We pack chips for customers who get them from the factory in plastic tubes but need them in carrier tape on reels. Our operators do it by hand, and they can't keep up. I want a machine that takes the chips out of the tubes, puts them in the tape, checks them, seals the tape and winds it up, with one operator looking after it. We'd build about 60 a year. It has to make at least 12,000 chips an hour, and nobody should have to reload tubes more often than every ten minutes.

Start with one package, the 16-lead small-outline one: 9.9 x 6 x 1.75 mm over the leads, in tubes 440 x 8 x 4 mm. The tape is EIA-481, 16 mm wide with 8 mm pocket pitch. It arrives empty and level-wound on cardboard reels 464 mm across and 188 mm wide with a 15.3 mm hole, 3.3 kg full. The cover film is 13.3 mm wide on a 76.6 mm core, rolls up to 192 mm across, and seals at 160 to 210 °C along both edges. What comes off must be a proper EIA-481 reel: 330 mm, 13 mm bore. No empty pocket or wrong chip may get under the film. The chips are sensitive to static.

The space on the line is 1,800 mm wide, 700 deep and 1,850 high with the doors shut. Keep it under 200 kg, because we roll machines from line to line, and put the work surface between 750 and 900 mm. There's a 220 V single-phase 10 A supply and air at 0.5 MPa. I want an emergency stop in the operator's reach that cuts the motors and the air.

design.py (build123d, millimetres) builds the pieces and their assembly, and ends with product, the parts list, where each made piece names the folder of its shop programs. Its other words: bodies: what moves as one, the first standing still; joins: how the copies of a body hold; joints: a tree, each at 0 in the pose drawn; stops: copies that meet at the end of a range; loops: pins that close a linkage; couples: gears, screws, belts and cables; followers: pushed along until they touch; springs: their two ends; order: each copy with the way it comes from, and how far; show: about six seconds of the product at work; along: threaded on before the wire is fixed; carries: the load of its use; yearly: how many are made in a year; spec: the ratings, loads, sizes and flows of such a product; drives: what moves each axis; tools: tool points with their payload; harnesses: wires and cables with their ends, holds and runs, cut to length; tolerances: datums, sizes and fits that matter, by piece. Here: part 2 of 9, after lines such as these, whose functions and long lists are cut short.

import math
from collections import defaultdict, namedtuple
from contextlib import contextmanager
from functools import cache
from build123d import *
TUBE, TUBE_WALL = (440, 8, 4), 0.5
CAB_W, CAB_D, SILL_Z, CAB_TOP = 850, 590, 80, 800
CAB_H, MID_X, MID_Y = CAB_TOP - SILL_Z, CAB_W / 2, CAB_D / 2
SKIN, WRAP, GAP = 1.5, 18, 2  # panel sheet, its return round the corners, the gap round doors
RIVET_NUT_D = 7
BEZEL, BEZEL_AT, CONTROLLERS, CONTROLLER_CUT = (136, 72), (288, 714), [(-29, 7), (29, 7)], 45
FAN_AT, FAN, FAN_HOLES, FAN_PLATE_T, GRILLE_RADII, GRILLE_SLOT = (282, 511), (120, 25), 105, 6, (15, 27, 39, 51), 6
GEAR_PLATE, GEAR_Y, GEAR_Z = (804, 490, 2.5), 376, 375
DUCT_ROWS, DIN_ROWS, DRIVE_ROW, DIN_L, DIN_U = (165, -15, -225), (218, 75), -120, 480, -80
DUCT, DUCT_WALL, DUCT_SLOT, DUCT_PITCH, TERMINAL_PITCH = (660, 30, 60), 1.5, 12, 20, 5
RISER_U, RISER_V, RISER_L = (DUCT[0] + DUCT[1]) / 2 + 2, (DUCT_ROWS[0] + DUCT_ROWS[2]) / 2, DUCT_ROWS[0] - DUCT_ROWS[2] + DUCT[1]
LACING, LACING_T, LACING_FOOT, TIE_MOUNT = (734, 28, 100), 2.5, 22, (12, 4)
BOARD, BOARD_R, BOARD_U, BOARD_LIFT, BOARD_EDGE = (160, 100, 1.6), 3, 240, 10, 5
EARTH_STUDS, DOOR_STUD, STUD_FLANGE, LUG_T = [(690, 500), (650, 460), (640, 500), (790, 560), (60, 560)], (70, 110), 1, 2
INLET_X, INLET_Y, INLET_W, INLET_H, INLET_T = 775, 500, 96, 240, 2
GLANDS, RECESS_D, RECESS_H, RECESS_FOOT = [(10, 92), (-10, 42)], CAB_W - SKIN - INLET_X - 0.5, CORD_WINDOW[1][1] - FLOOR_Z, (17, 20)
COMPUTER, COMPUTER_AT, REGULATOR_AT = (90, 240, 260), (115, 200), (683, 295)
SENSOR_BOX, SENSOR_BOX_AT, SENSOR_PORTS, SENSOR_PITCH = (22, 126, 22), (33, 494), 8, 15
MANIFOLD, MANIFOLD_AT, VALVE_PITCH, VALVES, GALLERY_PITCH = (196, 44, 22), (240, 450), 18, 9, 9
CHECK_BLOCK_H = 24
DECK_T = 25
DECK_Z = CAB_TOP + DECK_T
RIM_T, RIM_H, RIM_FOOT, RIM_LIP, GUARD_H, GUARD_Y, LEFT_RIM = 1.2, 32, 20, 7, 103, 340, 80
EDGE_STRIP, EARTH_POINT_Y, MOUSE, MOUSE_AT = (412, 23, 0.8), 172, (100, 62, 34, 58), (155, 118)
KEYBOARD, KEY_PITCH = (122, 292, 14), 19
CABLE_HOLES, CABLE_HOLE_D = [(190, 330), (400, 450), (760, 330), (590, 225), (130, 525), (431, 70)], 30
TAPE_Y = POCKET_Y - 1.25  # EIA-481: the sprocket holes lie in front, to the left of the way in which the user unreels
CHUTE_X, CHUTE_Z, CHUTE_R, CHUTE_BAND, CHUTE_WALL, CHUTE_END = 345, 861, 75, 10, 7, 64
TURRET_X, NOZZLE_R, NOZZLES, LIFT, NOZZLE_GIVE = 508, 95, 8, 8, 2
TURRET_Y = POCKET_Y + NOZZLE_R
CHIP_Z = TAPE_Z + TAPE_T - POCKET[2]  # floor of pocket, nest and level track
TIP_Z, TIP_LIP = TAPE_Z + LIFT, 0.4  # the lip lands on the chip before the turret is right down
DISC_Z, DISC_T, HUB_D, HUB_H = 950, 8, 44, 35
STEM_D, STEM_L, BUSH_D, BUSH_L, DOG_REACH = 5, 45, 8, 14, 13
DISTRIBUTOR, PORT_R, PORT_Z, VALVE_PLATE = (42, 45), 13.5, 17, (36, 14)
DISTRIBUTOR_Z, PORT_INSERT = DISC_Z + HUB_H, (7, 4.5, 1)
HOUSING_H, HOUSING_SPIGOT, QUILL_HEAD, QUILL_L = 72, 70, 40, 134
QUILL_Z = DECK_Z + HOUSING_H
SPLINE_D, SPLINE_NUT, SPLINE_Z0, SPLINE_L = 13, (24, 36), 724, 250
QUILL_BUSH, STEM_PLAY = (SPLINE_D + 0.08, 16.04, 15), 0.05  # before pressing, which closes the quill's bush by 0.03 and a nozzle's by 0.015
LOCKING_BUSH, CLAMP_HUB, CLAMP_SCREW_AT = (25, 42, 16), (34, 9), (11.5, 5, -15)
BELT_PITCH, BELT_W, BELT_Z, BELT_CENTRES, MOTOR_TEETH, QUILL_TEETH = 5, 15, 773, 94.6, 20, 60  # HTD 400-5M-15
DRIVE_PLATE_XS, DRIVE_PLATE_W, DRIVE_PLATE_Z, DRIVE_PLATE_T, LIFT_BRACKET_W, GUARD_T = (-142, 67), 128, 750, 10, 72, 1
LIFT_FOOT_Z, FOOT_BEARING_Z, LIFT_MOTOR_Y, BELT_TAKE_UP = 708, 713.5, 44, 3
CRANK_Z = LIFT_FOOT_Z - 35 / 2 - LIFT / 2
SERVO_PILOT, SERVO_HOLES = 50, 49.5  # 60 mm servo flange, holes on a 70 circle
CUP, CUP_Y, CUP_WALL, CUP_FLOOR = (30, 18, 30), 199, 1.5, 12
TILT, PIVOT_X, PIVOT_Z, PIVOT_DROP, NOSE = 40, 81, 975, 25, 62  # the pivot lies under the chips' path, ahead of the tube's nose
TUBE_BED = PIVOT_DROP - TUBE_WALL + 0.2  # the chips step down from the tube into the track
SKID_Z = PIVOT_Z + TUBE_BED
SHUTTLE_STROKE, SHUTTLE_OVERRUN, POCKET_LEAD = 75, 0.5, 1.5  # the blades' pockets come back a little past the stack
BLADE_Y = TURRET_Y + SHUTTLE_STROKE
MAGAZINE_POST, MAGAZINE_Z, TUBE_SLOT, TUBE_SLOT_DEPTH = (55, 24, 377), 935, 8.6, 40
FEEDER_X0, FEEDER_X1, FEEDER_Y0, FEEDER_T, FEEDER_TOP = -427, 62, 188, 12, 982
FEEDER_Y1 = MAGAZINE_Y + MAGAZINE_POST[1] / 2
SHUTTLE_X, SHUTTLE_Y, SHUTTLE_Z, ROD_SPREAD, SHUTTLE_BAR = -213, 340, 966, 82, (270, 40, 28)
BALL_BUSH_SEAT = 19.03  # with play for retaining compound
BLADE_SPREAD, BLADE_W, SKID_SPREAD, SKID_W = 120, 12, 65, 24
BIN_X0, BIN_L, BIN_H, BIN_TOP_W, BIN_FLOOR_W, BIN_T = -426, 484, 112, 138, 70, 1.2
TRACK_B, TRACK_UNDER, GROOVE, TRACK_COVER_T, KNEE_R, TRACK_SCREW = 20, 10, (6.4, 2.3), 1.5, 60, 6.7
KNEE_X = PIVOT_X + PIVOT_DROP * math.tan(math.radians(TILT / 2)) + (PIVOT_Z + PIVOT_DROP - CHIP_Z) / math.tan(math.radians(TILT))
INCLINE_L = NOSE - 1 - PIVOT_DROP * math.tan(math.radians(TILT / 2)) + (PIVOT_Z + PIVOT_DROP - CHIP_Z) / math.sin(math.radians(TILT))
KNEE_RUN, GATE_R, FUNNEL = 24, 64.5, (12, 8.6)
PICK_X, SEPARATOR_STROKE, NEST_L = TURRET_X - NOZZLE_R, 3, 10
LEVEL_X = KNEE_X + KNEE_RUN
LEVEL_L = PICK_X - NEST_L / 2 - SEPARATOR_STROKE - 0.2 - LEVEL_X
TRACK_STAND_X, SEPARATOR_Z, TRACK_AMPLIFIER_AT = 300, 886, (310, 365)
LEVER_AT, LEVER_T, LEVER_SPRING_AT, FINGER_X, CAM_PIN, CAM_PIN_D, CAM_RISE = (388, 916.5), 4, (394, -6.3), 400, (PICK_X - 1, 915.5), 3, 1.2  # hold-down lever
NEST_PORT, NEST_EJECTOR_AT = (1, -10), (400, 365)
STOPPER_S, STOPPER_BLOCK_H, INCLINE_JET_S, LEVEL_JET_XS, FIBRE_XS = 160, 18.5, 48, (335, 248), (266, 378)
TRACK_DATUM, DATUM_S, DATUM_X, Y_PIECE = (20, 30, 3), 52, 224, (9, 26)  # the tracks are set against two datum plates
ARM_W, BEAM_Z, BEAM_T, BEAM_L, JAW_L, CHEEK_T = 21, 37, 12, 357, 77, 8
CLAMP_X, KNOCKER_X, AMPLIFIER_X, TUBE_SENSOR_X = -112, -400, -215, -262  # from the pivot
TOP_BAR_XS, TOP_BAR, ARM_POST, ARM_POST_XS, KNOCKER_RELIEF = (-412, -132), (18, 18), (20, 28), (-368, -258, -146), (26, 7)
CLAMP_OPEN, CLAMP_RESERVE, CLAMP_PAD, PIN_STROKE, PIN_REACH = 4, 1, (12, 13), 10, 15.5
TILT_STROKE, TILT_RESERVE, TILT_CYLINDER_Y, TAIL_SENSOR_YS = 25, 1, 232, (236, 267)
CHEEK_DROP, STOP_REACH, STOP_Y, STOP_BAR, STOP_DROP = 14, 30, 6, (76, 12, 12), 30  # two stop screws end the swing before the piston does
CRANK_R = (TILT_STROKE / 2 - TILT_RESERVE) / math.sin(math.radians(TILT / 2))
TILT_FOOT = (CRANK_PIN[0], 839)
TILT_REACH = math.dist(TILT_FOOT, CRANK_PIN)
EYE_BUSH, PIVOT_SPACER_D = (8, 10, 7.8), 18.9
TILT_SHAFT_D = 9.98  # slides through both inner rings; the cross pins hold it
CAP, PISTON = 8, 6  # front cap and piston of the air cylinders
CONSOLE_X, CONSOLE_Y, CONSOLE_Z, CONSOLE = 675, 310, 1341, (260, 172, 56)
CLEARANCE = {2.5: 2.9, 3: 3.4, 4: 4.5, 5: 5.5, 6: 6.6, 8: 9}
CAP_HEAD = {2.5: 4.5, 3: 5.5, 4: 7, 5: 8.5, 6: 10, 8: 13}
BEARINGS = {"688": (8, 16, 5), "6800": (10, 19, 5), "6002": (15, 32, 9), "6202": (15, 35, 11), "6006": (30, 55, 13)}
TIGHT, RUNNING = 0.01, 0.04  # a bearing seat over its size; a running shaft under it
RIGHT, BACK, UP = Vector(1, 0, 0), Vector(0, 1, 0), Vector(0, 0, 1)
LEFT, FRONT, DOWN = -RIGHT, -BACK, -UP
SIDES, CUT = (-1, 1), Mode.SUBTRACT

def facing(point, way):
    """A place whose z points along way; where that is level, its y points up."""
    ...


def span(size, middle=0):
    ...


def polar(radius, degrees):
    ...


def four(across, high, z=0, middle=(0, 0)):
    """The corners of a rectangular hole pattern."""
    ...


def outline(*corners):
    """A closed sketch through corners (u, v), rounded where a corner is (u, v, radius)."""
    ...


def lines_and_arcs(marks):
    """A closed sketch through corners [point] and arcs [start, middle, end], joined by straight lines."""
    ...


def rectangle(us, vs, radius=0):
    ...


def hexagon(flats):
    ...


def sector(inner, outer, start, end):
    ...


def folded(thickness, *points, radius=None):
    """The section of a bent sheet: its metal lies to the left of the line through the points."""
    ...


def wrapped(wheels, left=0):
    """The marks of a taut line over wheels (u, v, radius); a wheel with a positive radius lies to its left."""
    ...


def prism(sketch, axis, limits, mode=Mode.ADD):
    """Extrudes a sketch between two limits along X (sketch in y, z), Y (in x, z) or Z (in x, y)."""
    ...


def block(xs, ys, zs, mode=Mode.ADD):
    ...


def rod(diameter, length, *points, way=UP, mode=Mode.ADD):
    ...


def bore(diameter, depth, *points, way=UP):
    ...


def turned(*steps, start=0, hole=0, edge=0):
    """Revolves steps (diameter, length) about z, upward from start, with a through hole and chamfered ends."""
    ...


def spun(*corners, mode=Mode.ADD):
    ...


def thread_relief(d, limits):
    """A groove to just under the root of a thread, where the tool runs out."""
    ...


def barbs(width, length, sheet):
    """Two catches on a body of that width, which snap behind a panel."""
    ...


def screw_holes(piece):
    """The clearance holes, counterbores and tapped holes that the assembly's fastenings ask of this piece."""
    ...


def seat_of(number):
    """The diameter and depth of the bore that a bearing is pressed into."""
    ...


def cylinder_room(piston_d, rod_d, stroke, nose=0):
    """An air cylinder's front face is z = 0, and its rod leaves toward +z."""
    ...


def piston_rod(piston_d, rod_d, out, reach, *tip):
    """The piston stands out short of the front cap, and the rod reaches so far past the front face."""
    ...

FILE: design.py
@cache
def make_temperature_controller():
    with BuildPart() as case:
        prism(rectangle(span(48), span(48), 2), "Z", (0, 5))
        block(span(CONTROLLER_CUT - 0.4), span(CONTROLLER_CUT - 0.4), (-75, 0))
        barbs(CONTROLLER_CUT - 0.4, 16, SKIN)
        block(span(38), (-6, 19), (4, 5), CUT)
        rod(6, 0.8, *[(u, -15, 5) for u in (-15, -5, 5, 15)])
    return case.part


@cache
def make_controller_display():
    with BuildPart() as display:
        block(span(38), (-6, 19), (4, 5))
    return display.part


# ---------------------------------------------------------------- Electrics and air in the cabinet
@cache
def make_electrical_plate():
    with BuildPart() as plate:
        prism(rectangle(span(GEAR_PLATE[0]), span(GEAR_PLATE[1]), 5), "Z", (-GEAR_PLATE[2], 0))
        screw_holes("Electrical plate")
    return plate.part


@cache
def make_din_rail():  # TS 35 x 7.5
    with BuildPart() as rail:
        block(span(DIN_L), span(35), (6.5, 7.5))
        block(span(DIN_L), span(27), (0, 7.5))
        block(span(DIN_L), span(25), (1, 7.5), CUT)
        screw_holes("DIN rail")
    return rail.part


def slotted_duct(length):
    _, width, height = DUCT
    block(span(length), span(width), (0, height))
    block(span(length), span(width + 1.8), (height - 2, height))  # the bead that the cover snaps over
    block(span(length), span(width - 2 * DUCT_WALL), (DUCT_WALL, height), CUT)
    with Locations((0, 0, 8 + height / 2)), GridLocations(DUCT_PITCH, 0, length // DUCT_PITCH, 1):
        Box(DUCT_SLOT, width + 2, height, mode=CUT)


@cache
def make_wire_duct():
    with BuildPart() as duct:
        slotted_duct(DUCT[0])
        screw_holes("Wire duct")
    return duct.part


@cache
def make_riser_duct():  # its fingers are broken out where the rows meet it
    with BuildPart() as duct:
        slotted_duct(RISER_L)
        block(span(4 * DUCT_PITCH), span(DUCT[1] + 2), (8, DUCT[2]), CUT)
        for end in span(RISER_L):
            block(span(2 * DUCT[1], end), (0, DUCT[1]), (8, DUCT[2]), CUT)
        screw_holes("Riser duct")
    return duct.part


@cache
def make_duct_cover(length):
    with BuildPart() as cover:
        block(span(length), span(DUCT[1] + 3.8), (-4, 1.2))
        block(span(length), span(DUCT[1] + 1.8), (-2, 0), CUT)
        block(span(length), span(DUCT[1]), (-4, 0), CUT)
    return cover.part


@cache
def make_lacing_bar():  # the cables from the deck are tied between its slots
    with BuildPart() as bar:
        length, width, height = LACING
        leg, toe = length / 2 - LACING_T, length / 2 + LACING_FOOT
        prism(folded(LACING_T, (-toe, 0), (-leg, 0), (-leg, height), (leg, height), (leg, 0), (toe, 0)), "Y", span(width))
        with Locations((0, 0, height)), GridLocations(DUCT_PITCH, 0, 34, 1):
            Box(6, 8, 3 * LACING_T, mode=CUT)
        screw_holes("Lacing bar")
    return bar.part


@cache
def make_tie_mount():  # the bundle lies along x
    with BuildPart() as mount:
        side, height = TIE_MOUNT
        block(span(2 * side), span(side), (0, 1.2))
        block(span(8), span(6), (0, height))
        block(span(5), span(6), (1.2, height - 1.2), CUT)
    return mount.part


@cache
def make_earth_stud():
    with BuildPart() as stud:
        spun((0, 0), (4.5, 0), (4.5, STUD_FLANGE), (2.5, STUD_FLANGE), (2.5, 11.4), (1.9, 12), (0, 12))
    return stud.part


@cache
def make_rivet_nut():  # without the fold that forms behind the wall
    with BuildPart() as nut:
        turned((RIVET_NUT_D, 10.5), start=-10.5, hole=5)
    return nut.part


@cache
def make_rail_unit(width, height, depth):
    """Switchgear that clips on a TS 35 rail, whose top is z = 0."""
    with BuildPart() as unit:
        block(span(width), span(height), (-5, 0.7 * depth))
        block(span(width), span(0.55 * height), (0, depth))
        block(span(width), span(35.2), (-1.1, 0), CUT)
        prism(outline((-17, -1.1), (17, -1.1), (18, -5), (-18, -5)), "X", span(width), CUT)
    return unit.part


def footed_case(width, height, depth):
    block(span(width), span(height + 24), (0, 3))
    prism(rectangle(span(width), span(height), 2), "Z", (0, depth))


@cache
def make_servo_drive():
    with BuildPart() as case:
        footed_case(45, 130, 140)
        screw_holes("Servo drive")
    return case.part


@cache
def make_stepper_drive():
    with BuildPart() as case:
        footed_case(34, 100, 76)
        screw_holes("Stepper drive")
    return case.part


@cache
def make_solid_state_relay():
    with BuildPart() as case:
        footed_case(45, 60, 55)
        screw_holes("Solid state relay")
    return case.part


@cache
def make_controller():
    with BuildPart() as case:
        footed_case(150, 90, 78)
        screw_holes("Controller")
    return case.part


@cache
def make_earth_bar():
    with BuildPart() as bar:
        footed_case(46, 12, 24)
        screw_holes("Earth bar")
    return bar.part


@cache
def make_sensor_box():
    with BuildPart() as box:
        width, length, height = SENSOR_BOX
        footed_case(width, length, height)
        rod(8, 2, *[(width / 2, (k - (SENSOR_PORTS - 1) / 2) * SENSOR_PITCH, height / 2) for k in range(SENSOR_PORTS)], way=RIGHT)
        rod(13, 10, (0, length / 2 - 24, height))
        screw_holes("Sensor box")
    return box.part


@cache
def make_reed_switch(barrel_d):  # its clip snaps round a barrel along z
    with BuildPart() as switch:
        prism(sector(barrel_d / 2, barrel_d / 2 + 1.2, -115, 115), "Z", span(8))
        block((0, barrel_d / 2 + 6), span(6), span(16))
        bore(barrel_d, 16, (0, 0, -8))
    return switch.part


@cache
def make_interface_board():
    with BuildPart() as board:
        prism(rectangle(span(BOARD[0]), span(BOARD[1]), BOARD_R), "Z", (0, BOARD[2]))
        screw_holes("Interface board")
    return board.part


@cache
def make_board_pillar():
    with BuildPart() as pillar:
        prism(hexagon(5.5), "Z", (0, BOARD_LIFT))
        rod(3, 5, way=DOWN)
        screw_holes("Board pillar")
    return pillar.part


@cache
def make_filter_regulator():
    with BuildPart() as unit:
        block(span(70), span(30), (0, 3))
        block(span(40), span(40), (0, 52))
        rod(36, 85, (0, -20, 30), way=FRONT)
        rod(30, 45, (0, 20, 30), way=BACK)
        rod(38, 16, (0, 0, 52))
        rod(14, 76, (-38, 0, 30), way=RIGHT)
        screw_holes("Filter regulator")
    return unit.part


@cache
def make_vision_computer():
    with BuildPart() as case:
        block(span(COMPUTER[0] + 30), span(COMPUTER[1] - 40), (0, 2))
        prism(rectangle(span(COMPUTER[0]), (0, COMPUTER[2]), 4), "Y", span(COMPUTER[1]))
        screw_holes("Vision computer")
    return case.part


@cache
def make_inlet_bracket():
    with BuildPart() as bracket:
        prism(folded(INLET_T, (-30, 0), (0, 0), (0, INLET_H)), "Y", span(INLET_W))
        bore(16.2, INLET_T, *[(0, y, z) for y, z in GLANDS], way=LEFT)
        screw_holes("Inlet bracket")
    return bracket.part


@cache
def make_inlet_recess():  # shuts the cord window off from the switchgear, and braces the bracket
    with BuildPart() as recess:
        half, (start, foot) = INLET_W / 2 - SKIN, RECESS_FOOT
        prism(folded(SKIN, (-half - foot, 0), (-half, 0), (-half, RECESS_H), (half + SKIN, RECESS_H)), "X", (0, RECESS_D))
        block((0, start), (-half - foot, 0), (0, 3 * SKIN), CUT)
        screw_holes("Inlet recess")
    return recess.part


@cache
def make_inlet_side():
    with BuildPart() as side:
        block((0, RECESS_D), (-SKIN, 0), (0, RECESS_H))
    return side.part


@cache
def make_cable_gland():
    with BuildPart() as gland:
        turned((16, 8), (15.2, 5.5), (21.2, 14.5), (17, 5), start=-8, hole=9)
        prism(hexagon(19), "Z", (0, 3.5))
        bore(9, 3.5)
    return gland.part


@cache
def make_main_breaker():
    with BuildPart() as breaker:
        footed_case(36, 70, 48)
        block(span(36), span(38), (48, 64))
        block(span(30), (0, 8), (64, 73))
        screw_holes("Main breaker")
    return breaker.part


@cache
def make_cabinet_fan():
    with BuildPart() as fan:
        prism(rectangle(span(FAN[0]), span(FAN[0]), 6), "Z", (0, FAN[1]))
        bore(114, FAN[1])
        rod(46, FAN[1] - 4, (0, 0, 4))
        with Locations((0, 0, FAN[1] / 2)), PolarLocations(39, 7):
            Box(38, 26, 1.5, rotation=(40, 0, 0))
        screw_holes("Cabinet fan")
    return fan.part


@cache
def make_fan_guard():
    with BuildPart() as guard:
        for radius in range(8, 57, 8):
            turned((2 * radius, 1), hole=2 * radius - 4)
        for angle in (45, 135):
            prism(Rot(0, 0, angle) * rectangle(span(FAN_HOLES * math.sqrt(2)), span(4)), "Z", (0, 1))
        rod(10, 1, *four(FAN_HOLES, FAN_HOLES))
        screw_holes("Fan guard")
    return guard.part


@cache
def make_button_body():
    with BuildPart() as body:
        turned((21, 30), (22, 12), (29, 7), start=-42, edge=1)
        bore(21, 3, (0, 0, 4))
    return body.part


@cache
def make_button_cap():
    with BuildPart() as cap:
        spun((0, 4), (10.5, 4), (10.5, 11, 2), (0, 11))
    return cap.part


@cache
def make_stop_mushroom():
    with BuildPart() as knob:
        spun((0, 4), (10.5, 4), (10.5, 13), (17, 13), (17, 22, 4), (0, 24))
    return knob.part


# ---------------------------------------------------------------- Deck and guards
@cache
def make_deck():
    with BuildPart() as deck:
        block(span(CAB_W), span(CAB_D), (-DECK_T, 0))
        prism(rectangle(span(20, CHUTE_X - CHUTE_R - MID_X), span(26, TAPE_Y - MID_Y), 6), "Z", (-DECK_T, 0), CUT)
        for diameter, places in ((HOUSING_SPIGOT, [(TURRET_X, TURRET_Y)]), (CABLE_HOLE_D, CABLE_HOLES), (20, [(CONSOLE_X, CONSOLE_Y)])):
            bore(diameter, DECK_T, *[(x - MID_X, y - MID_Y, 0) for x, y in places], way=DOWN)
        screw_holes("Deck")
    return deck.part


def rim(length, height, coped=False):
    """A channel along x with its outer face on y = 0; a coped one clears the channels that it meets."""
    prism(folded(RIM_T, (RIM_LIP, height), (0, height), (0, 0), (RIM_FOOT, 0)), "X", span(length))
    for side in SIDES if coped else ():
        for flange, heights in ((RIM_FOOT, (0, 3 * RIM_T)), (RIM_LIP, (height - 3 * RIM_T, height))):
            block((side * length / 2, side * (length / 2 - flange - 0.3)), (0, RIM_FOOT), heights, CUT)


@cache
def make_front_rim():
    with BuildPart() as channel:
        rim(CAB_W - 2 * RIM_T, RIM_H)
        screw_holes("Front rim")
    return channel.part


@cache
def make_right_rim():
    with BuildPart() as channel:
        rim(GUARD_Y, RIM_H, coped=True)
        screw_holes("Right rim")
    return channel.part


@cache
def make_left_rim():
    with BuildPart() as channel:
        rim(LEFT_RIM, RIM_H, coped=True)
        screw_holes("Left rim")
    return channel.part


@cache
def make_rear_guard():
    with BuildPart() as channel:
        rim(CAB_W - 2 * RIM_T, GUARD_H)
        screw_holes("Rear guard")
    return channel.part


@cache
def make_side_guard():
    with BuildPart() as channel:
        rim(CAB_D - GUARD_Y, GUARD_H, coped=True)
        screw_holes("Side guard")
    return channel.part


@cache
def make_edge_strip():
    with BuildPart() as strip:
        block(span(EDGE_STRIP[0]), span(EDGE_STRIP[1]), (0, EDGE_STRIP[2]))
    return strip.part


@cache
def make_deck_grommet(hole=CABLE_HOLE_D):
    with BuildPart() as grommet:
        turned((hole, 12), (hole + 5, 2), start=-12, hole=hole - 5, edge=0.5)
    return grommet.part


@cache
def make_valve_manifold():
    with BuildPart() as bar:
        length, width, height = MANIFOLD
        block(span(length), span(width), (0, height))
        bore(4.2, length, *[(-length / 2, y, height / 2) for y in (-GALLERY_PITCH, 0, GALLERY_PITCH)], way=RIGHT)  # supply between two exhausts
        bore(3, height / 2, *[((k - (VALVES - 1) / 2) * VALVE_PITCH, y, height) for k in range(VALVES) for y in (-GALLERY_PITCH, 0, GALLERY_PITCH)], way=DOWN)
        screw_holes("Valve manifold")
    return bar.part


@cache
def make_solenoid_valve():
    with BuildPart() as valve:
        block(span(15), span(44), (0, 20))
        block(span(15), (22, 52), (1, 28))
        rod(9, 12, *VALVE_OUTLETS, way=DOWN)
        bore(4, 11, *VALVE_OUTLETS, way=DOWN)
        screw_holes("Solenoid valve")
    return valve.part


@cache
def make_check_block():  # its stems plug into a valve's two outlets
    with BuildPart() as check:
        stems = [(x, y, -10) for x, y, _ in VALVE_OUTLETS]
        block(span(15), span(26), (0, CHECK_BLOCK_H - 8))
        rod(4, 10, *stems)
        rod(9, CHECK_BLOCK_H, *[(x, y, 0) for x, y, _ in stems])
        bore(2.5, CHECK_BLOCK_H + 10, *stems)
    return check.part


@cache
def make_hose_fitting(thread, flats, high):
    with BuildPart() as fitting:
        turned((thread, 3.5), (flats, high - 2), (flats - 1, 2), start=-3.5)
        prism(hexagon(flats), "Z", (0, 4))
        bore(thread / 2, high + 3.5, (0, 0, -3.5))
    return fitting.part


@cache
def make_feed_fitting():
    with BuildPart() as fitting:
        turned((5, 3.5), (9.8, 16), (9, 2), start=-3.5)
        prism(hexagon(2.5), "Z", (-3.5, 18), CUT)
    return fitting.part


@cache
def make_silencer():
    with BuildPart() as silencer:
        spun((1.2, -3.5), (2.5, -3.5), (2.5, 3), (3.2, 3), (2.4, 12, 1), (0, 12), (0, 10), (1.2, 10))
        prism(hexagon(7), "Z", (0, 3))
        bore(2.4, 3)
    return silencer.part


@cache
def make_port_plug():
    with BuildPart() as plug:
        turned((4, 10), (7, 6), start=-10, edge=0.4)
    return plug.part


@cache
def make_mouse_pad():
    with BuildPart() as pad:
        prism(rectangle(span(170), span(125), 10), "Z", (0, 2))
    return pad.part


@cache
def make_mouse():
    with BuildPart() as mouse:
        length, width, height, palm = MOUSE
        prism(rectangle(span(length), span(width), width / 2 - 1), "Z", (0, height))
        with Locations((0, 0, height - palm)):
            Sphere(palm, rotation=(0, 90, 0), mode=Mode.INTERSECT)
        block((-length / 2, -6), span(0.8), (height / 2, height), CUT)  # parts the two keys
        rod(18, 6, (-26, -3, height - 13), way=BACK)
    return mouse.part


@cache
def make_keyboard():
    with BuildPart() as keyboard:
        depth, width, height = KEYBOARD
        prism(rectangle(span(depth), span(width), 6), "Z", (0, height))
        with Locations((0, 0, height)), GridLocations(KEY_PITCH, KEY_PITCH, depth // KEY_PITCH, width // KEY_PITCH):
            Box(KEY_PITCH - 3, KEY_PITCH - 3, 5)
    return keyboard.part


# ---------------------------------------------------------------- Tube magazine and shuttle
@cache
def make_feeder_leg():
    with BuildPart() as leg:
        top = FEEDER_TOP - DECK_Z
        prism(outline((-40, 0), (96, 0), (13, 121), (0, 121, 4), (0, top), (-40, top)), "Y", (0, FEEDER_T))
        prism(Pos(30, 58) * Rot(0, 0, -56) * rectangle(span(46), span(10), 4.9), "Y", (0, FEEDER_T), CUT)
        screw_holes("Feeder leg")
    return leg.part


@cache
def make_feeder_front_plate():
    with BuildPart() as plate:
        block((FEEDER_X0 - SHUTTLE_X, FEEDER_X1 - SHUTTLE_X), (0, FEEDER_T), (-60, 0))
        prism(rectangle(span(60), (-70, -27), 3.5), "Y", (0, FEEDER_T), CUT)
        screw_holes("Feeder front plate")
    return plate.part


@cache
def make_feeder_rear_plate():
    with BuildPart() as plate:
        block((FEEDER_X0 - SHUTTLE_X, FEEDER_X1 - SHUTTLE_X), (0, FEEDER_T), (-48, 0))
        screw_holes("Feeder rear plate")
    return plate.part


@cache
def make_guide_rod():
    with BuildPart() as shaft:
        turned((10, FEEDER_Y1 - FEEDER_Y0 - FEEDER_T), edge=0.5)
        screw_holes("Guide rod")
    return shaft.part


@cache
def make_shuttle_bar():
    with BuildPart() as bar:
        Box(*SHUTTLE_BAR)
        bore(BALL_BUSH_SEAT, SHUTTLE_BAR[1], *[(side * ROD_SPREAD, -SHUTTLE_BAR[1] / 2, 0) for side in SIDES], way=BACK)
        screw_holes("Shuttle bar")
    return bar.part


@cache
def make_shuttle_blade():
    with BuildPart() as blade:
        top, foot = TUBE[2] - 0.3, SHUTTLE_Z + SHUTTLE_BAR[2] / 2 - SKID_Z
        nose, tail = TUBE[1] - SHUTTLE_STROKE, SHUTTLE_STROKE + TUBE[1]  # the nose pushes the empty tube off, the tail holds the stack
        prism(outline((nose, foot + 4), (tail, foot + 4), (tail, top, 2), (nose, top, 1)), "X", span(BLADE_W))
        block(span(BLADE_W), span(SHUTTLE_BAR[1], SHUTTLE_Y - BLADE_Y), (foot, foot + 4))
        wall = [(TUBE_SLOT / 2, -0.5), (TUBE_SLOT / 2, top - POCKET_LEAD), (TUBE_SLOT / 2 + POCKET_LEAD, top)]
        prism(outline(*wall, *[(-y, z) for y, z in wall[::-1]]), "X", span(BLADE_W), CUT)
        screw_holes("Shuttle blade")
    return blade.part


@cache
def make_tube_skid():
    with BuildPart() as skid:
        length, height = FEEDER_Y1 + FEEDER_T - FEEDER_Y0, SKID_Z - FEEDER_TOP
        prism(outline((0, 0), (length, 0), (length, height), (32, height, 20), (0, 1.5)), "X", span(SKID_W))
        screw_holes("Tube skid")
    return skid.part


@cache
def make_magazine_post():
    with BuildPart() as post:
        width, depth, height = MAGAZINE_POST
        slot, floor = (width / 2 - TUBE_SLOT_DEPTH, width / 2), SKID_Z - MAGAZINE_Z
        block(span(width), span(depth), (0, height))
        chamfer(post.edges().filter_by(Axis.Z), 1)
        block(slot, span(TUBE_SLOT), (floor, height), CUT)
        prism(rectangle((slot[0] - 3, slot[1] + 3), (floor, floor + TUBE[2] + 1), 2.2), "Y", span(depth), CUT)  # lets one tube out
        for side in SIDES:
            block((2, width / 2), (side * depth / 2, side * (depth / 2 - 3)), (floor, height), CUT)
        screw_holes("Magazine post")
    return post.part


@cache
def make_shuttle_cylinder():
    with BuildPart() as barrel:
        turned((20, 16), (17.5, SHUTTLE_STROKE + 10), (20, 16), (16, FEEDER_T), start=-SHUTTLE_STROKE - 42, edge=0.5)
        rod(9, 18, (8, 0, -8), (8, 0, -SHUTTLE_STROKE - 34), way=RIGHT)
        cylinder_room(16, 6, SHUTTLE_STROKE, FEEDER_T)
    return barrel.part


@cache
def make_shuttle_piston():
    with BuildPart() as piston:
        piston_rod(16, 6, SHUTTLE_STROKE, FEEDER_Y1 + FEEDER_T - SHUTTLE_Y - SHUTTLE_BAR[1] / 2 + 12)
    return piston.part


@cache
def make_tail_plate():
    with BuildPart() as plate:
        prism(outline((0, -28), (FEEDER_T + 4, -28), (FEEDER_T + 4, 0, 4), (90, 0), (90, 34, 2), (8, 34, 2), (8, 0), (0, 0)), "X", (-6, 0))
        screw_holes("Tail plate")
    return plate.part


@cache
def make_flat_sensor():
    with BuildPart() as sensor:
        prism(rectangle(span(16), span(26), 1.5), "Z", (0, 4.5))
        bore(5, 0.5, (0, 0, 4))
        screw_holes("Flat sensor")
    return sensor.part


@cache
def make_tube_bin():
    with BuildPart() as trough:
        prism(folded(BIN_T, (-BIN_TOP_W, BIN_H), (-BIN_FLOOR_W, 0), (0, 0), (0, BIN_H)), "X", (0, BIN_L))
        screw_holes("Tube bin")
    return trough.part


@cache
def make_bin_end():
    with BuildPart() as plate:
        prism(outline((-BIN_TOP_W, BIN_H), (-BIN_FLOOR_W, 0, 2 * BIN_T), (0, 0, 2 * BIN_T), (0, BIN_H)), "X", span(BIN_T))
    return plate.part


# ---------------------------------------------------------------- Tilt arm: its pieces have their origin on the pivot
@cache
def make_tilt_shaft():
    with BuildPart() as shaft:
        turned((TILT_SHAFT_D, 60), edge=0.5)
        screw_holes("Tilt shaft")
    return shaft.part


@cache
def make_top_bar():  # with the beam and three posts it makes a stiff ladder, and it carries the knocker's hoses
    with BuildPart() as bar:
        (tail, nose), (length, depth) = TOP_BAR_XS, KNOCKER_RELIEF
        under = BEAM_Z + BEAM_T + ARM_POST[1]
        top = under + TOP_BAR[1]
        prism(outline((tail, under + depth), (tail + length, under + depth, 6.5), (tail + length, under), (nose, under), (nose, top, 2), (tail, top, 5)), "Y", span(TOP_BAR[0]))
        screw_holes("Top bar")
    return bar.part


@cache
def make_arm_post():  # its origin is under its foot
    with BuildPart() as post:
        prism(rectangle(span(ARM_POST[0]), span(TOP_BAR[0]), 1.5), "Z", (0, ARM_POST[1]))
        bore(CLEARANCE[4], ARM_POST[1])
    return post.part


@cache
def make_tilt_cheek():
    with BuildPart() as cheek:
        top, jaw = BEAM_Z + BEAM_T, TUBE_BED - BEAM_T
        reach = STOP_REACH + 8
        tail = [(*tuple(Vector(reach, rise - CHEEK_DROP).rotate(Axis.Z, TILT))[:2], 3) for rise in (0, 10)]  # lies level when the arm is up
        prism(outline((CHEEK_DROP * math.tan(math.radians(TILT / 2)), -CHEEK_DROP, 6), *tail, (4, 20, 8), (-45, top, 10), (-130, top, 2), (-130, BEAM_Z), (-54, BEAM_Z, 4), (-54, jaw + 11, 4),
                      (-130, jaw + 11), (-130, jaw - 1, 2), (-60, jaw - 1, 10), (-reach, -CHEEK_DROP, 6)), "Y", span(CHEEK_T))
        bore(10, CHEEK_T, (0, -CHEEK_T / 2, 0), way=BACK)
        screw_holes("Tilt cheek")
    return cheek.part


@cache
def make_tilt_stop_bar():  # its origin is on the stand's rear face
    with BuildPart() as bar:
        block(span(STOP_BAR[0]), (0, STOP_BAR[1]), span(STOP_BAR[2]))
        screw_holes("Tilt stop bar")
    return bar.part


@cache
def make_tilt_beam():
    with BuildPart() as beam:
        block((-NOSE - 2 - BEAM_L, -NOSE - 2), span(ARM_W), (BEAM_Z, BEAM_Z + BEAM_T))
        bore(13, BEAM_T, (CLAMP_X, 0, BEAM_Z))
        bore(5, BEAM_T, (KNOCKER_X, 0, BEAM_Z))
        screw_holes("Tilt beam")
    return beam.part


@cache
def make_tube_jaw():
    with BuildPart() as jaw:
        top, half = TUBE_BED, ARM_W / 2
        prism(outline((-half, top - BEAM_T), (half, top - BEAM_T), (half, top - 1.5), (half - 1.5, top), (1.5 - half, top), (-half, top - 1.5)), "X", (-NOSE - 2 - JAW_L, -NOSE - 2))
        screw_holes("Tube jaw")
    return jaw.part


@cache
def make_tilt_crank():
    with BuildPart() as crank:
        prism(lines_and_arcs(wrapped([(0, 0, 13), (CRANK_R, 0, 10)] * 2)[1:3]), "Y", (-2, 5))
        rod(26, 3, (0, -5, 0), way=BACK)
        rod(14, 3, (CRANK_R, -5, 0), way=BACK)
        bore(10, 10, (0, -5, 0), way=BACK)
        screw_holes("Tilt crank")
    return crank.part


@cache
def make_cylinder_foot():
    with BuildPart() as foot:
        height = TILT_FOOT[1] - DECK_Z
        prism(outline((-26, 0), (26, 0), (26, 8), (10, 8, 3.5), (10, height + 8, 6), (-10, height + 8, 6), (-10, 8, 3.5), (-26, 8)), "Y", (0, 14))
        screw_holes("Cylinder foot")
    return foot.part


@cache
def make_tilt_cylinder():  # its origin is the rear eye
    with BuildPart() as barrel:
        turned((26, 16), (22, 40), (26, 16), start=14, edge=1)
        prism(rectangle(span(16), (-8, 22), 7), "Y", span(7.8))
        rod(11, 18, (10, 0, 22), (10, 0, 78), way=RIGHT)
        bore(EYE_BUSH[1], 8, (0, -4, 0), way=BACK)
        with Locations((0, 0, 86)):
            cylinder_room(20, 8, TILT_STROKE)
    return barrel.part


@cache
def make_tilt_piston():  # its origin is the rod's eye
    with BuildPart() as piston:
        turned((19.9, PISTON), (8, TILT_REACH + TILT_RESERVE - 86 + CAP - 20), (13, 12), start=86 - CAP - PISTON - TILT_RESERVE - TILT_REACH)
        rod(20, 7.8, (0, -3.9, 0), way=BACK)
        bore(EYE_BUSH[1], 8, (0, -4, 0), way=BACK)
    return piston.part


@cache
def make_clamp_cylinder():
    with BuildPart() as barrel:
        prism(rectangle(span(34), span(20), 2), "Z", (-52, 0))
        rod(9, 14, (16, 0, -14), (16, 0, -42), way=RIGHT)
        cylinder_room(16, 6, CLAMP_OPEN + CLAMP_RESERVE)
        screw_holes("Clamp cylinder")
    return barrel.part


@cache
def make_clamp_piston():
    with BuildPart() as piston:
        piston_rod(16, 6, CLAMP_RESERVE, BEAM_Z + BEAM_T - TUBE_BED - TUBE[2] - CLAMP_PAD[1], (4, 8))
    return piston.part


@cache
def make_clamp_pad():
    with BuildPart() as pad:
        turned(CLAMP_PAD, edge=0.5)
        screw_holes("Clamp pad")
    return pad.part


@cache
def make_pin_cylinder():
    with BuildPart() as barrel:
        prism(rectangle(span(20), span(20), 2), "Z", (-34, 0))
        rod(8, 14, (9, 0, -10), (9, 0, -26), way=RIGHT)
        cylinder_room(10, 4, PIN_STROKE)
        screw_holes("Pin cylinder")
    return barrel.part


@cache
def make_pin_piston():
    with BuildPart() as piston:
        piston_rod(10, 4, PIN_STROKE, PIN_REACH)
    return piston.part


@cache
def make_sensor_amplifier():
    with BuildPart() as case:
        block(span(62), span(12), (0, 3))
        prism(rectangle(span(44), (0, 26), 3), "Y", span(12))
        screw_holes("Sensor amplifier")
    return case.part


# ---------------------------------------------------------------- Chip track: the incline's origin is the knee of its floor
def uphill(distance, above=0):
    """The point so far up the incline and so high over its floor, as (x, z) from the knee."""
    return tuple(Vector(polar(distance, 180 - TILT)) + Vector(polar(above, 90 - TILT)))[:2]


def knee(above):
    return above * math.tan(math.radians(TILT / 2)), above, KNEE_R - above


def incline_layer(low, high):
    return outline(uphill(INCLINE_L, low), knee(low), (KNEE_RUN, low), (KNEE_RUN, high), knee(high), uphill(INCLINE_L, high))


@cache
def make_incline_track():
    with BuildPart() as track:  # its long leg lies along x
        prism(Rot(0, 0, TILT) * incline_layer(-TRACK_UNDER, GROOVE[1]), "Y", span(TRACK_B))
        prism(Rot(0, 0, TILT) * incline_layer(0, GROOVE[1] + 1), "Y", span(GROOVE[0]), CUT)
        funnel = [(-INCLINE_L, y) for y in span(FUNNEL[1])] + [(FUNNEL[0] - INCLINE_L, -y) for y in span(GROOVE[0])]
        prism(outline(*funnel), "Z", (0, GROOVE[1]), CUT)  # takes the chips from a tube that lies off centre
        screw_holes("Incline track")
    return track.part


@cache
def make_incline_cover():
    with BuildPart() as cover:
        prism(incline_layer(GROOVE[1], GROOVE[1] + TRACK_COVER_T), "Y", span(TRACK_B))
        with BuildSketch(Plane.XY.rotated((0, TILT, 0))):
            SlotCenterPoint((-90, 0), (-34, 0), 2.5)
            with Locations((-STOPPER_S, 0)):
                Circle(2.5)
        extrude(amount=GROOVE[1] + TRACK_COVER_T, mode=CUT)
        screw_holes("Incline cover")
    return cover.part


@cache
def make_incline_stand():
    with BuildPart() as stand:
        pivot, foot = Vector(PIVOT_X - KNEE_X, PIVOT_Z - CHIP_Z), DECK_Z - CHIP_Z
        lip = 180 - TILT - math.degrees(math.asin((PIVOT_DROP - TRACK_UNDER) / GATE_R))
        gate = [pivot + Vector(polar(GATE_R, angle)) for angle in (lip, 160, 185)]  # keeps the tube's mouth shut while it tilts
        prism(outline((-48, foot), (56, foot), (56, -TRACK_UNDER), knee(-TRACK_UNDER), tuple(gate[0])[:2], tuple(gate[2])[:2], (-48, -25, 20)), "Y", span(TRACK_B))
        prism(lines_and_arcs([gate]), "Y", span(TRACK_B))
        bore(seat_of("6800")[0], TRACK_B, (pivot.X, -TRACK_B / 2, pivot.Y), way=BACK)  # one seat for both bearings
        screw_holes("Incline stand")
    return stand.part


@cache
def make_pivot_spacer():  # the shoulder for both outer rings
    with BuildPart() as spacer:
        turned((PIVOT_SPACER_D, TRACK_B - 2 * BEARINGS["6800"][2]), hole=16, edge=0.3)
    return spacer.part


@cache
def make_pivot_sleeve():  # stands between the inner rings; its collar centres it in the spacer until the shaft is in
    with BuildPart() as sleeve:
        turned((13, 3), (15.5, TRACK_B - 2 * BEARINGS["6800"][2] - 6), (13, 3), hole=10.2, edge=0.3)
    return sleeve.part


@cache
def make_level_track():
    with BuildPart() as track:
        block((0, LEVEL_L), span(TRACK_B), (-TRACK_UNDER, GROOVE[1]))
        block((0, LEVEL_L), span(GROOVE[0]), (0, GROOVE[1]), CUT)
        screw_holes("Level track")
    return track.part


@cache
def make_level_cover():
    with BuildPart() as cover:
        block((0, LEVEL_L), span(TRACK_B), (0, TRACK_COVER_T))
        prism(rectangle((8, LEVEL_L - 10), span(2.5), 1.2), "Z", (0, TRACK_COVER_T), CUT)
        bore(4.2, TRACK_COVER_T, (FINGER_X - LEVEL_X, 0, 0), (LEVER_SPRING_AT[0] - LEVEL_X, LEVER_SPRING_AT[1], 0))
        screw_holes("Level cover")
    return cover.part


@cache
def make_track_stand():
    with BuildPart() as stand:
        top, step = CHIP_Z - TRACK_UNDER - DECK_Z, SEPARATOR_Z - DECK_Z
        prism(outline((0, 0), (150, 0), (150, step), (66, step, 5), (66, top), (0, top)), "Y", span(TRACK_B))
        screw_holes("Track stand")
    return stand.part


@cache
def make_stopper_block():
    with BuildPart() as spacer:
        prism(rectangle(span(TRACK_B), span(TRACK_B), 2), "Z", (0, STOPPER_BLOCK_H))
        bore(5, STOPPER_BLOCK_H)
        screw_holes("Stopper block")
    return spacer.part


@cache
def make_track_datum():  # its top edge is level with the track's floor
    with BuildPart() as plate:
        width, height, thickness = TRACK_DATUM
        prism(rectangle(span(width), (-height, 0), 2), "Z", (0, thickness))
        screw_holes("Track datum")
    return plate.part


@cache
def make_y_piece():  # its stem plugs into a valve's outlet
    with BuildPart() as fitting:
        spread, height = Y_PIECE
        turned((4, 12), (8, 6), start=-10)
        prism(rectangle(span(spread + 8), span(8), 3.5), "Z", (8, 14))
        rod(7.5, height - 14, *[(x, 0, 14) for x in span(spread)])
        bore(2.5, 22, (0, 0, -10))
        block(span(spread), span(2), (10, 12.5), CUT)
        bore(2.5, height - 10, *[(x, 0, 10) for x in span(spread)])
    return fitting.part


@cache
def make_jet_block():
    with BuildPart() as jet:
        prism(outline((-16, 0), (10, 0), (10, 16), (-6, 16), (-16, 6)), "Y", span(TRACK_B))
        bore(1.5, 17, (-11, 0, 11), way=(1, 0, -1))
        screw_holes("Jet block")
    return jet.part

@cache
def make_jet_throttle():
    with BuildPart() as throttle:
        add(make_hose_fitting(5, 8, 22))
        rod(5, 6, (0, 3, 9), way=BACK)
        rod(7, 3, (0, 9, 9), way=BACK)
    return throttle.part


@cache
def make_sensor_bridge():
    with BuildPart() as bridge:
        prism(rectangle(span(10), span(TRACK_B), 1), "Z", (0, 8))
        screw_holes("Sensor bridge")
    return bridge.part


@cache
def make_fibre_head():
    with BuildPart() as head:
        turned((4, 7), (3, 12), start=-7)
        prism(hexagon(6), "Z", (0, 2.4))
    return head.part


@cache
def make_separator_slide():
    with BuildPart() as body:
        block(span(72), span(TRACK_B), (0, 14))
        block((-15 - SEPARATOR_STROKE, 15), span(8.1), (9, 14), CUT)
        block((-15 - SEPARATOR_STROKE, 15), span(12.1), (5, 9.1), CUT)
        rod(8, 12, (-22, 9, 7), (22, 9, 7), way=BACK)
        screw_holes("Separator slide")
    return body.part


@cache
def make_separator_table():
    with BuildPart() as table:
        block(span(44), span(TRACK_B), (14.1, 22))
        block(span(30), span(8), (9, 14.1))
        block(span(30), span(12), (5.05, 9))
        screw_holes("Separator table")
    return table.part


@cache
def make_nest():
    with BuildPart() as nest:
        foot = SEPARATOR_Z + 22 - CHIP_Z
        prism(outline((-NEST_L / 2, foot), (21, foot), (21, foot + 6), (10, foot + 6, 2.1), (10, 1.5), (-NEST_L / 2, 1.5)), "Y", span(TRACK_B))
        block(span(NEST_L), span(GROOVE[0]), (0, 1.5), CUT)
        bore(2, 1.5, *[(NEST_L / 2 - 0.5, side * (GROOVE[0] / 2 - 0.5), 0) for side in SIDES])  # clears the chip's corners
        bore(1.5, 1 - NEST_PORT[1], (NEST_PORT[0], 0, 0), way=DOWN)  # vacuum holds the chip while the nest draws it from the queue
        bore(2.5, TRACK_B / 2 + 1.5, (NEST_PORT[0], TRACK_B / 2, NEST_PORT[1]), way=FRONT)
        screw_holes("Nest")
    return nest.part


@cache
def make_hold_down_lever():  # its origin is its pivot on the track's side; the returning nest's pin lifts its ramp
    with BuildPart() as lever:
        roof, left, finger = CHIP_Z + GROOVE[1] + TRACK_COVER_T + 1 - LEVER_AT[1], LEVER_SPRING_AT[0] - LEVER_AT[0] - 4.5, FINGER_X - LEVER_AT[0]
        x, z, _ = Vector(CAM_PIN) - Vector(LEVER_AT) + Vector(polar(CAM_PIN_D / 2, 135)) + LEFT * (SEPARATOR_STROKE - CAM_RISE)
        dwell, nose = CAM_PIN[1] - LEVER_AT[1] + CAM_PIN_D / 2, CAM_PIN[0] - LEVER_AT[0] + CAM_PIN_D
        prism(outline((-5, -4, 3), (x - z - 4, -4), (x - z + dwell, dwell), (nose, dwell), (nose, 5, 1), (finger + 4, 5, 3.5), (finger + 4, roof + 3), (left, roof + 3), (-5, 4, 3)),
              "Y", (0.1 - LEVER_T, -0.1))
        block((left, finger + 4), (-0.1, TRACK_B / 2 + 4), (roof, roof + 3))
        bore(4, LEVER_T, way=FRONT)
        prism(rectangle(span(5.6, LEVER_SPRING_AT[0] - LEVER_AT[0] + 0.5), span(4.3, TRACK_B / 2 + LEVER_SPRING_AT[1]), 2.1), "Z", (roof, roof + 3), CUT)
        screw_holes("Hold-down lever")
    return lever.part


@cache
def make_finger_screw():  # its tip is z = 0
    with BuildPart() as screw:
        turned((2, 2), (3, 10), edge=0.3)
        prism(hexagon(1.5), "Z", (10, 12), CUT)
    return screw.part


@cache
def make_nest_ejector():
    with BuildPart() as ejector:
        footed_case(12, 14, 8)
        rod(13, 24, (-12, 0, 12), way=RIGHT)
        rod(10, 48, (-24, 0, 12), way=RIGHT)
        screw_holes("Nest ejector")
    return ejector.part


@cache
def make_reject_cup():
    with BuildPart() as cup:
        width, depth, height = CUP
        block(span(width), (0, depth), (0, height))
        prism(rectangle(span(width - 2 * CUP_WALL), (CUP_WALL, depth - CUP_WALL), 4.5), "Z", (CUP_FLOOR, height), CUT)
        bore(CLEARANCE[4], depth, (0, 0, CUP_FLOOR / 2), way=BACK)
    return cup.part


# ---------------------------------------------------------------- Turret
@cache
def make_turret_housing():
    with BuildPart() as housing:
        seat, width = seat_of("6006")
        turned((HOUSING_SPIGOT - 0.05, DECK_T), (98, 10), (68, HOUSING_H - 10), start=-DECK_T, hole=50, edge=1)
        bore(seat, width, (0, 0, -DECK_T), (0, 0, HOUSING_H - width))
        screw_holes("Turret housing")
    return housing.part


@cache
def make_quill():
    with BuildPart() as quill:
        seat, reach = BEARINGS["6006"][0], QUILL_Z - CAB_TOP
        turned((25, 28), (seat, QUILL_L - 28 - reach), (seat + TIGHT, reach), (37, QUILL_HEAD), start=-QUILL_L, hole=14, edge=0.5)
        thread_relief(seat, (-reach - 1, 2 - reach))
        bore(SPLINE_NUT[0] - TIGHT, SPLINE_NUT[1], (0, 0, QUILL_HEAD), way=DOWN)
        bore(16, 15, (0, 0, -QUILL_L))
        screw_holes("Quill")
    return quill.part


@cache
def make_quill_nut():
    with BuildPart() as nut:
        turned((45, 6), (38, 1), start=-7, hole=30)
        with Locations((0, 0, -4)), PolarLocations(22.5, 4):
            Box(4, 5, 8, mode=CUT)
    return nut.part


@cache
def make_spline_nut():
    with BuildPart() as nut:
        diameter, length = SPLINE_NUT
        turned((diameter, length), hole=SPLINE_D + RUNNING, edge=0.5)
        prism(rectangle(span(4.1), span(16, length / 2), 2), "X", (diameter / 2 - 1.5, diameter / 2), CUT)
    return nut.part


@cache
def make_spline_shaft():  # ball grooves left out
    with BuildPart() as shaft:
        turned((SPLINE_D, SPLINE_L), edge=0.5)
        block((SPLINE_D / 2 - 0.5, SPLINE_D / 2), span(SPLINE_D), (SPLINE_L - 12, SPLINE_L), CUT)
        screw_holes("Spline shaft")
    return shaft.part


def pulley_radius(teeth):
    return teeth * BELT_PITCH / math.tau - 0.57


def pulley(teeth, hole, *above):
    """A toothed rim on a flange, with further steps above it."""
    rim = 2 * pulley_radius(teeth)
    turned((rim + 6, 1.5), (rim, BELT_W + 2), *above, start=-BELT_W / 2 - 2.5, hole=hole)
    with PolarLocations(rim / 2 - 0.6, teeth):
        Cylinder(1.55, BELT_W + 2, mode=CUT)


@cache
def make_quill_pulley():
    with BuildPart() as wheel:
        inside, outside, length = LOCKING_BUSH
        pulley(QUILL_TEETH, inside, (2 * pulley_radius(QUILL_TEETH) + 6, 1.5), (56, 8))
        bore(outside, length + 4, (0, 0, -BELT_W / 2 - 2.5))
    return wheel.part


@cache
def make_locking_bush():  # its screws draw two cones together; these are left out
    with BuildPart() as bush:
        inside, outside, length = LOCKING_BUSH
        turned((outside, length), hole=inside, edge=0.5)
        rod(CAP_HEAD[4], 4, *[(*polar((inside + outside) / 4, angle), length) for angle in range(0, 360, 45)])
    return bush.part


@cache
def make_motor_pulley():  # without an upper flange, so that it slides up into the belt
    with BuildPart() as wheel:
        (diameter, length), flange = CLAMP_HUB, -BELT_W / 2 - 2.5
        pulley(MOTOR_TEETH, 14)
        turned(CLAMP_HUB, start=flange - length, hole=14)
        block((0, diameter), span(diameter), (flange - 0.8, flange), CUT)
        block((0, diameter), span(1), (flange - length, flange), CUT)
        block((7.5, diameter), (CLAMP_SCREW_AT[1], diameter), (flange - length, flange), CUT)
        screw_holes("Motor pulley")
    return wheel.part


@cache
def make_turret_belt():  # teeth left out
    with BuildPart() as belt:
        wheels = [(0, 0, pulley_radius(QUILL_TEETH)), (-BELT_CENTRES, 0, pulley_radius(MOTOR_TEETH))] * 2
        prism(lines_and_arcs(wrapped(wheels, -1.7)[1:3]), "Z", span(BELT_W))
        prism(lines_and_arcs(wrapped(wheels)[1:3]), "Z", span(BELT_W), CUT)
    return belt.part


@cache
def make_servo_motor(name, length):
    with BuildPart() as case:
        prism(rectangle(span(60), span(60), 5), "Z", (-8, 0))
        prism(rectangle(span(60), span(60), 29), "Z", (-length, -8))
        rod(SERVO_PILOT - 0.04, 3)
        block(span(20), (28, 42), (-98, -60))
        bore(14.1, 23, (0, 0, -20))
        screw_holes(name)
    return case.part


@cache
def make_servo_shaft(name):
    with BuildPart() as shaft:
        turned((14, 50), start=-20, edge=0.5)
        screw_holes(name)
    return shaft.part


@cache
def make_drive_pillar():
    with BuildPart() as pillar:
        turned((16, CAB_TOP - DRIVE_PLATE_Z - DRIVE_PLATE_T), (8, 14), start=DRIVE_PLATE_Z + DRIVE_PLATE_T - CAB_TOP, edge=0.8)
        thread_relief(8, (0, 2.5))
        for side in SIDES:
            block((side * 7, side * 8), span(16), (-26, -14), CUT)
        screw_holes("Drive pillar")
    return pillar.part


@cache
def make_drive_plate():
    with BuildPart() as plate:
        prism(rectangle(DRIVE_PLATE_XS, span(DRIVE_PLATE_W), 10), "Z", (0, DRIVE_PLATE_T))
        bore(40, DRIVE_PLATE_T)
        motor_screws = four(SERVO_HOLES, SERVO_HOLES, middle=(-BELT_CENTRES, 0))
        for places, width in (([(-BELT_CENTRES, 0)], SERVO_PILOT + 0.1), (motor_screws, CLEARANCE[5])):  # the motor slides to tension the belt
            with BuildSketch():
                with Locations(*places):
                    SlotCenterToCenter(2 * BELT_TAKE_UP, width)
            extrude(amount=DRIVE_PLATE_T, mode=CUT)
        for x, y, _ in motor_screws:  # keep the nuts from turning
            prism(rectangle(span(2 * BELT_TAKE_UP + 11, x), span(8.3, y), 2.6), "Z", (DRIVE_PLATE_T / 2, DRIVE_PLATE_T), CUT)
        screw_holes("Drive plate")
    return plate.part


@cache
def make_lift_bracket():
    with BuildPart() as plate:
        half, top = LIFT_BRACKET_W / 2, DRIVE_PLATE_Z - CRANK_Z
        prism(outline((-half, -half, 6), (half, -half, 6), (half, top), (-half, top)), "Z", (0, 12))
        bore(SERVO_PILOT, 12)
        screw_holes("Lift bracket")
    return plate.part


def u_guard(width, depth, height):
    """A sheet folded round three sides of that room, open toward +y."""
    prism(folded(GUARD_T, (width / 2, 0), (width / 2, -depth), (-width / 2, -depth), (-width / 2, 0)), "Z", (0, height))


@cache
def make_belt_guard():  # two of them close the gap between drive plate and deck
    with BuildPart() as guard:
        u_guard(DRIVE_PLATE_XS[1] - DRIVE_PLATE_XS[0], DRIVE_PLATE_W / 2 - 1, CAB_TOP - DRIVE_PLATE_Z - 2)
        screw_holes("Belt guard")
    return guard.part


@cache
def make_crank_guard():
    with BuildPart() as guard:
        depth = 66
        u_guard(LIFT_BRACKET_W, depth, 92)
        prism(folded(GUARD_T, (-13, -2), (-depth, -2), (-depth, 2)), "X", span(LIFT_BRACKET_W - 4))
        screw_holes("Crank guard")
    return guard.part


@cache
def make_lift_crank():  # its origin is on the motor's face
    with BuildPart() as crank:
        inside, _, width = BEARINGS["6202"]
        shoulder = LIFT_MOTOR_Y - width / 2
        turned((26, shoulder - 11), start=10, edge=0.5)
        rod(17, 1, (0, LIFT / 2, shoulder - 1))
        rod(inside + TIGHT, width - 0.2, (0, LIFT / 2, shoulder))
        bore(14, 30)
        screw_holes("Lift crank")
    return crank.part


@cache
def make_lift_collar():  # its origin is on the end of the spline shaft
    with BuildPart() as collar:
        inside, _, width = BEARINGS["6002"]
        reach = SPLINE_Z0 - FOOT_BEARING_Z
        turned((inside + TIGHT, width), (19, reach - width), (26, 4), start=-reach, edge=0.5)
        bore(SPLINE_D, 4)
        screw_holes("Lift collar")
    return collar.part


@cache
def make_lift_foot():  # stands still on the roller while the turret turns in its bearing
    with BuildPart() as foot:
        (seat, width), floor = seat_of("6002"), FOOT_BEARING_Z - LIFT_FOOT_Z
        turned((40, floor + width), edge=0.5)
        bore(seat, width, (0, 0, floor))
        bore(28, 1, (0, 0, floor), way=DOWN)
        fillet(foot.edges().filter_by_position(Axis.Z, floor - 1.1, floor - 0.9), 0.8)
    return foot.part


@cache
def make_turret_disc():
    with BuildPart() as disc:
        turned((2 * NOZZLE_R + 14, DISC_T), (HUB_D, HUB_H - DISC_T), edge=0.5)
        with PolarLocations(NOZZLE_R, NOZZLES, 180 / NOZZLES):
            Cylinder(28, 2 * DISC_T, mode=CUT)
        with PolarLocations(NOZZLE_R, NOZZLES):
            Hole(BUSH_D / 2)
        with PolarLocations(NOZZLE_R - DOG_REACH, NOZZLES):
            Hole(1.5)
        bore(SPLINE_D, SPLINE_Z0 + SPLINE_L - DISC_Z)
        screw_holes("Turret disc")
    return disc.part


@cache
def make_nozzle_bush():
    with BuildPart() as bush:
        turned((BUSH_D + 0.03, BUSH_L), hole=STEM_D, edge=0.3)
    return bush.part


@cache
def make_nozzle_stem():  # its origin is the tip's face
    with BuildPart() as stem:
        turned((3, 4), (8, 2), (5.8, 10 - NOZZLE_GIVE), (STEM_D - STEM_PLAY, STEM_L - 18 + NOZZLE_GIVE), start=2, hole=1.6, edge=0.2)
        bore(2.5, 27, (0, 0, STEM_L), way=DOWN)
        screw_holes("Nozzle stem")
    return stem.part


@cache
def make_nozzle_tip():
    with BuildPart() as tip:
        spun((1.4, -TIP_LIP), (1.7, -TIP_LIP), (2.3, 2), (2.3, 6), (1.46, 6), (1.46, 2), (0.4, 2), (0.4, 0.6))
    return tip.part


@cache
def make_nozzle_dog():
    with BuildPart() as dog:
        prism(rectangle((-DOG_REACH - 4, 5), (-4.5, 6.5), 3), "Z", (0, 6))
        bore(STEM_D, 6)
        bore(3.1, 6, (-DOG_REACH, 0, 0))
        screw_holes("Nozzle dog")
    return dog.part


@cache
def make_dowel(d, length):
    with BuildPart() as pin:
        turned((d, length), edge=d / 10)
    return pin.part


@cache
def make_vacuum_distributor():
    with BuildPart() as drum:
        diameter, height = DISTRIBUTOR
        seat_r, seat_l = PORT_INSERT[0] / 2, PORT_INSERT[1] + 0.5
        turned((diameter, height), edge=1.5)
        for angle in range(0, 360, 360 // NOZZLES):
            bore(2, height - PORT_Z, (*polar(PORT_R, angle), height), way=DOWN)
            bore(2.5, diameter / 2, (*polar(PORT_R - 1.5, angle), PORT_Z), way=polar(1, angle))
            with Locations(facing((*polar(diameter / 2 - seat_l, angle), PORT_Z), polar(-1, angle))):
                Cylinder(seat_r, seat_l, align=(Align.CENTER, Align.CENTER, Align.MAX), mode=CUT)
                Cone(seat_r, 0, 0.6 * seat_r, align=(Align.CENTER, Align.CENTER, Align.MIN), mode=CUT)  # the drill's point
        screw_holes("Vacuum distributor")
    return drum.part
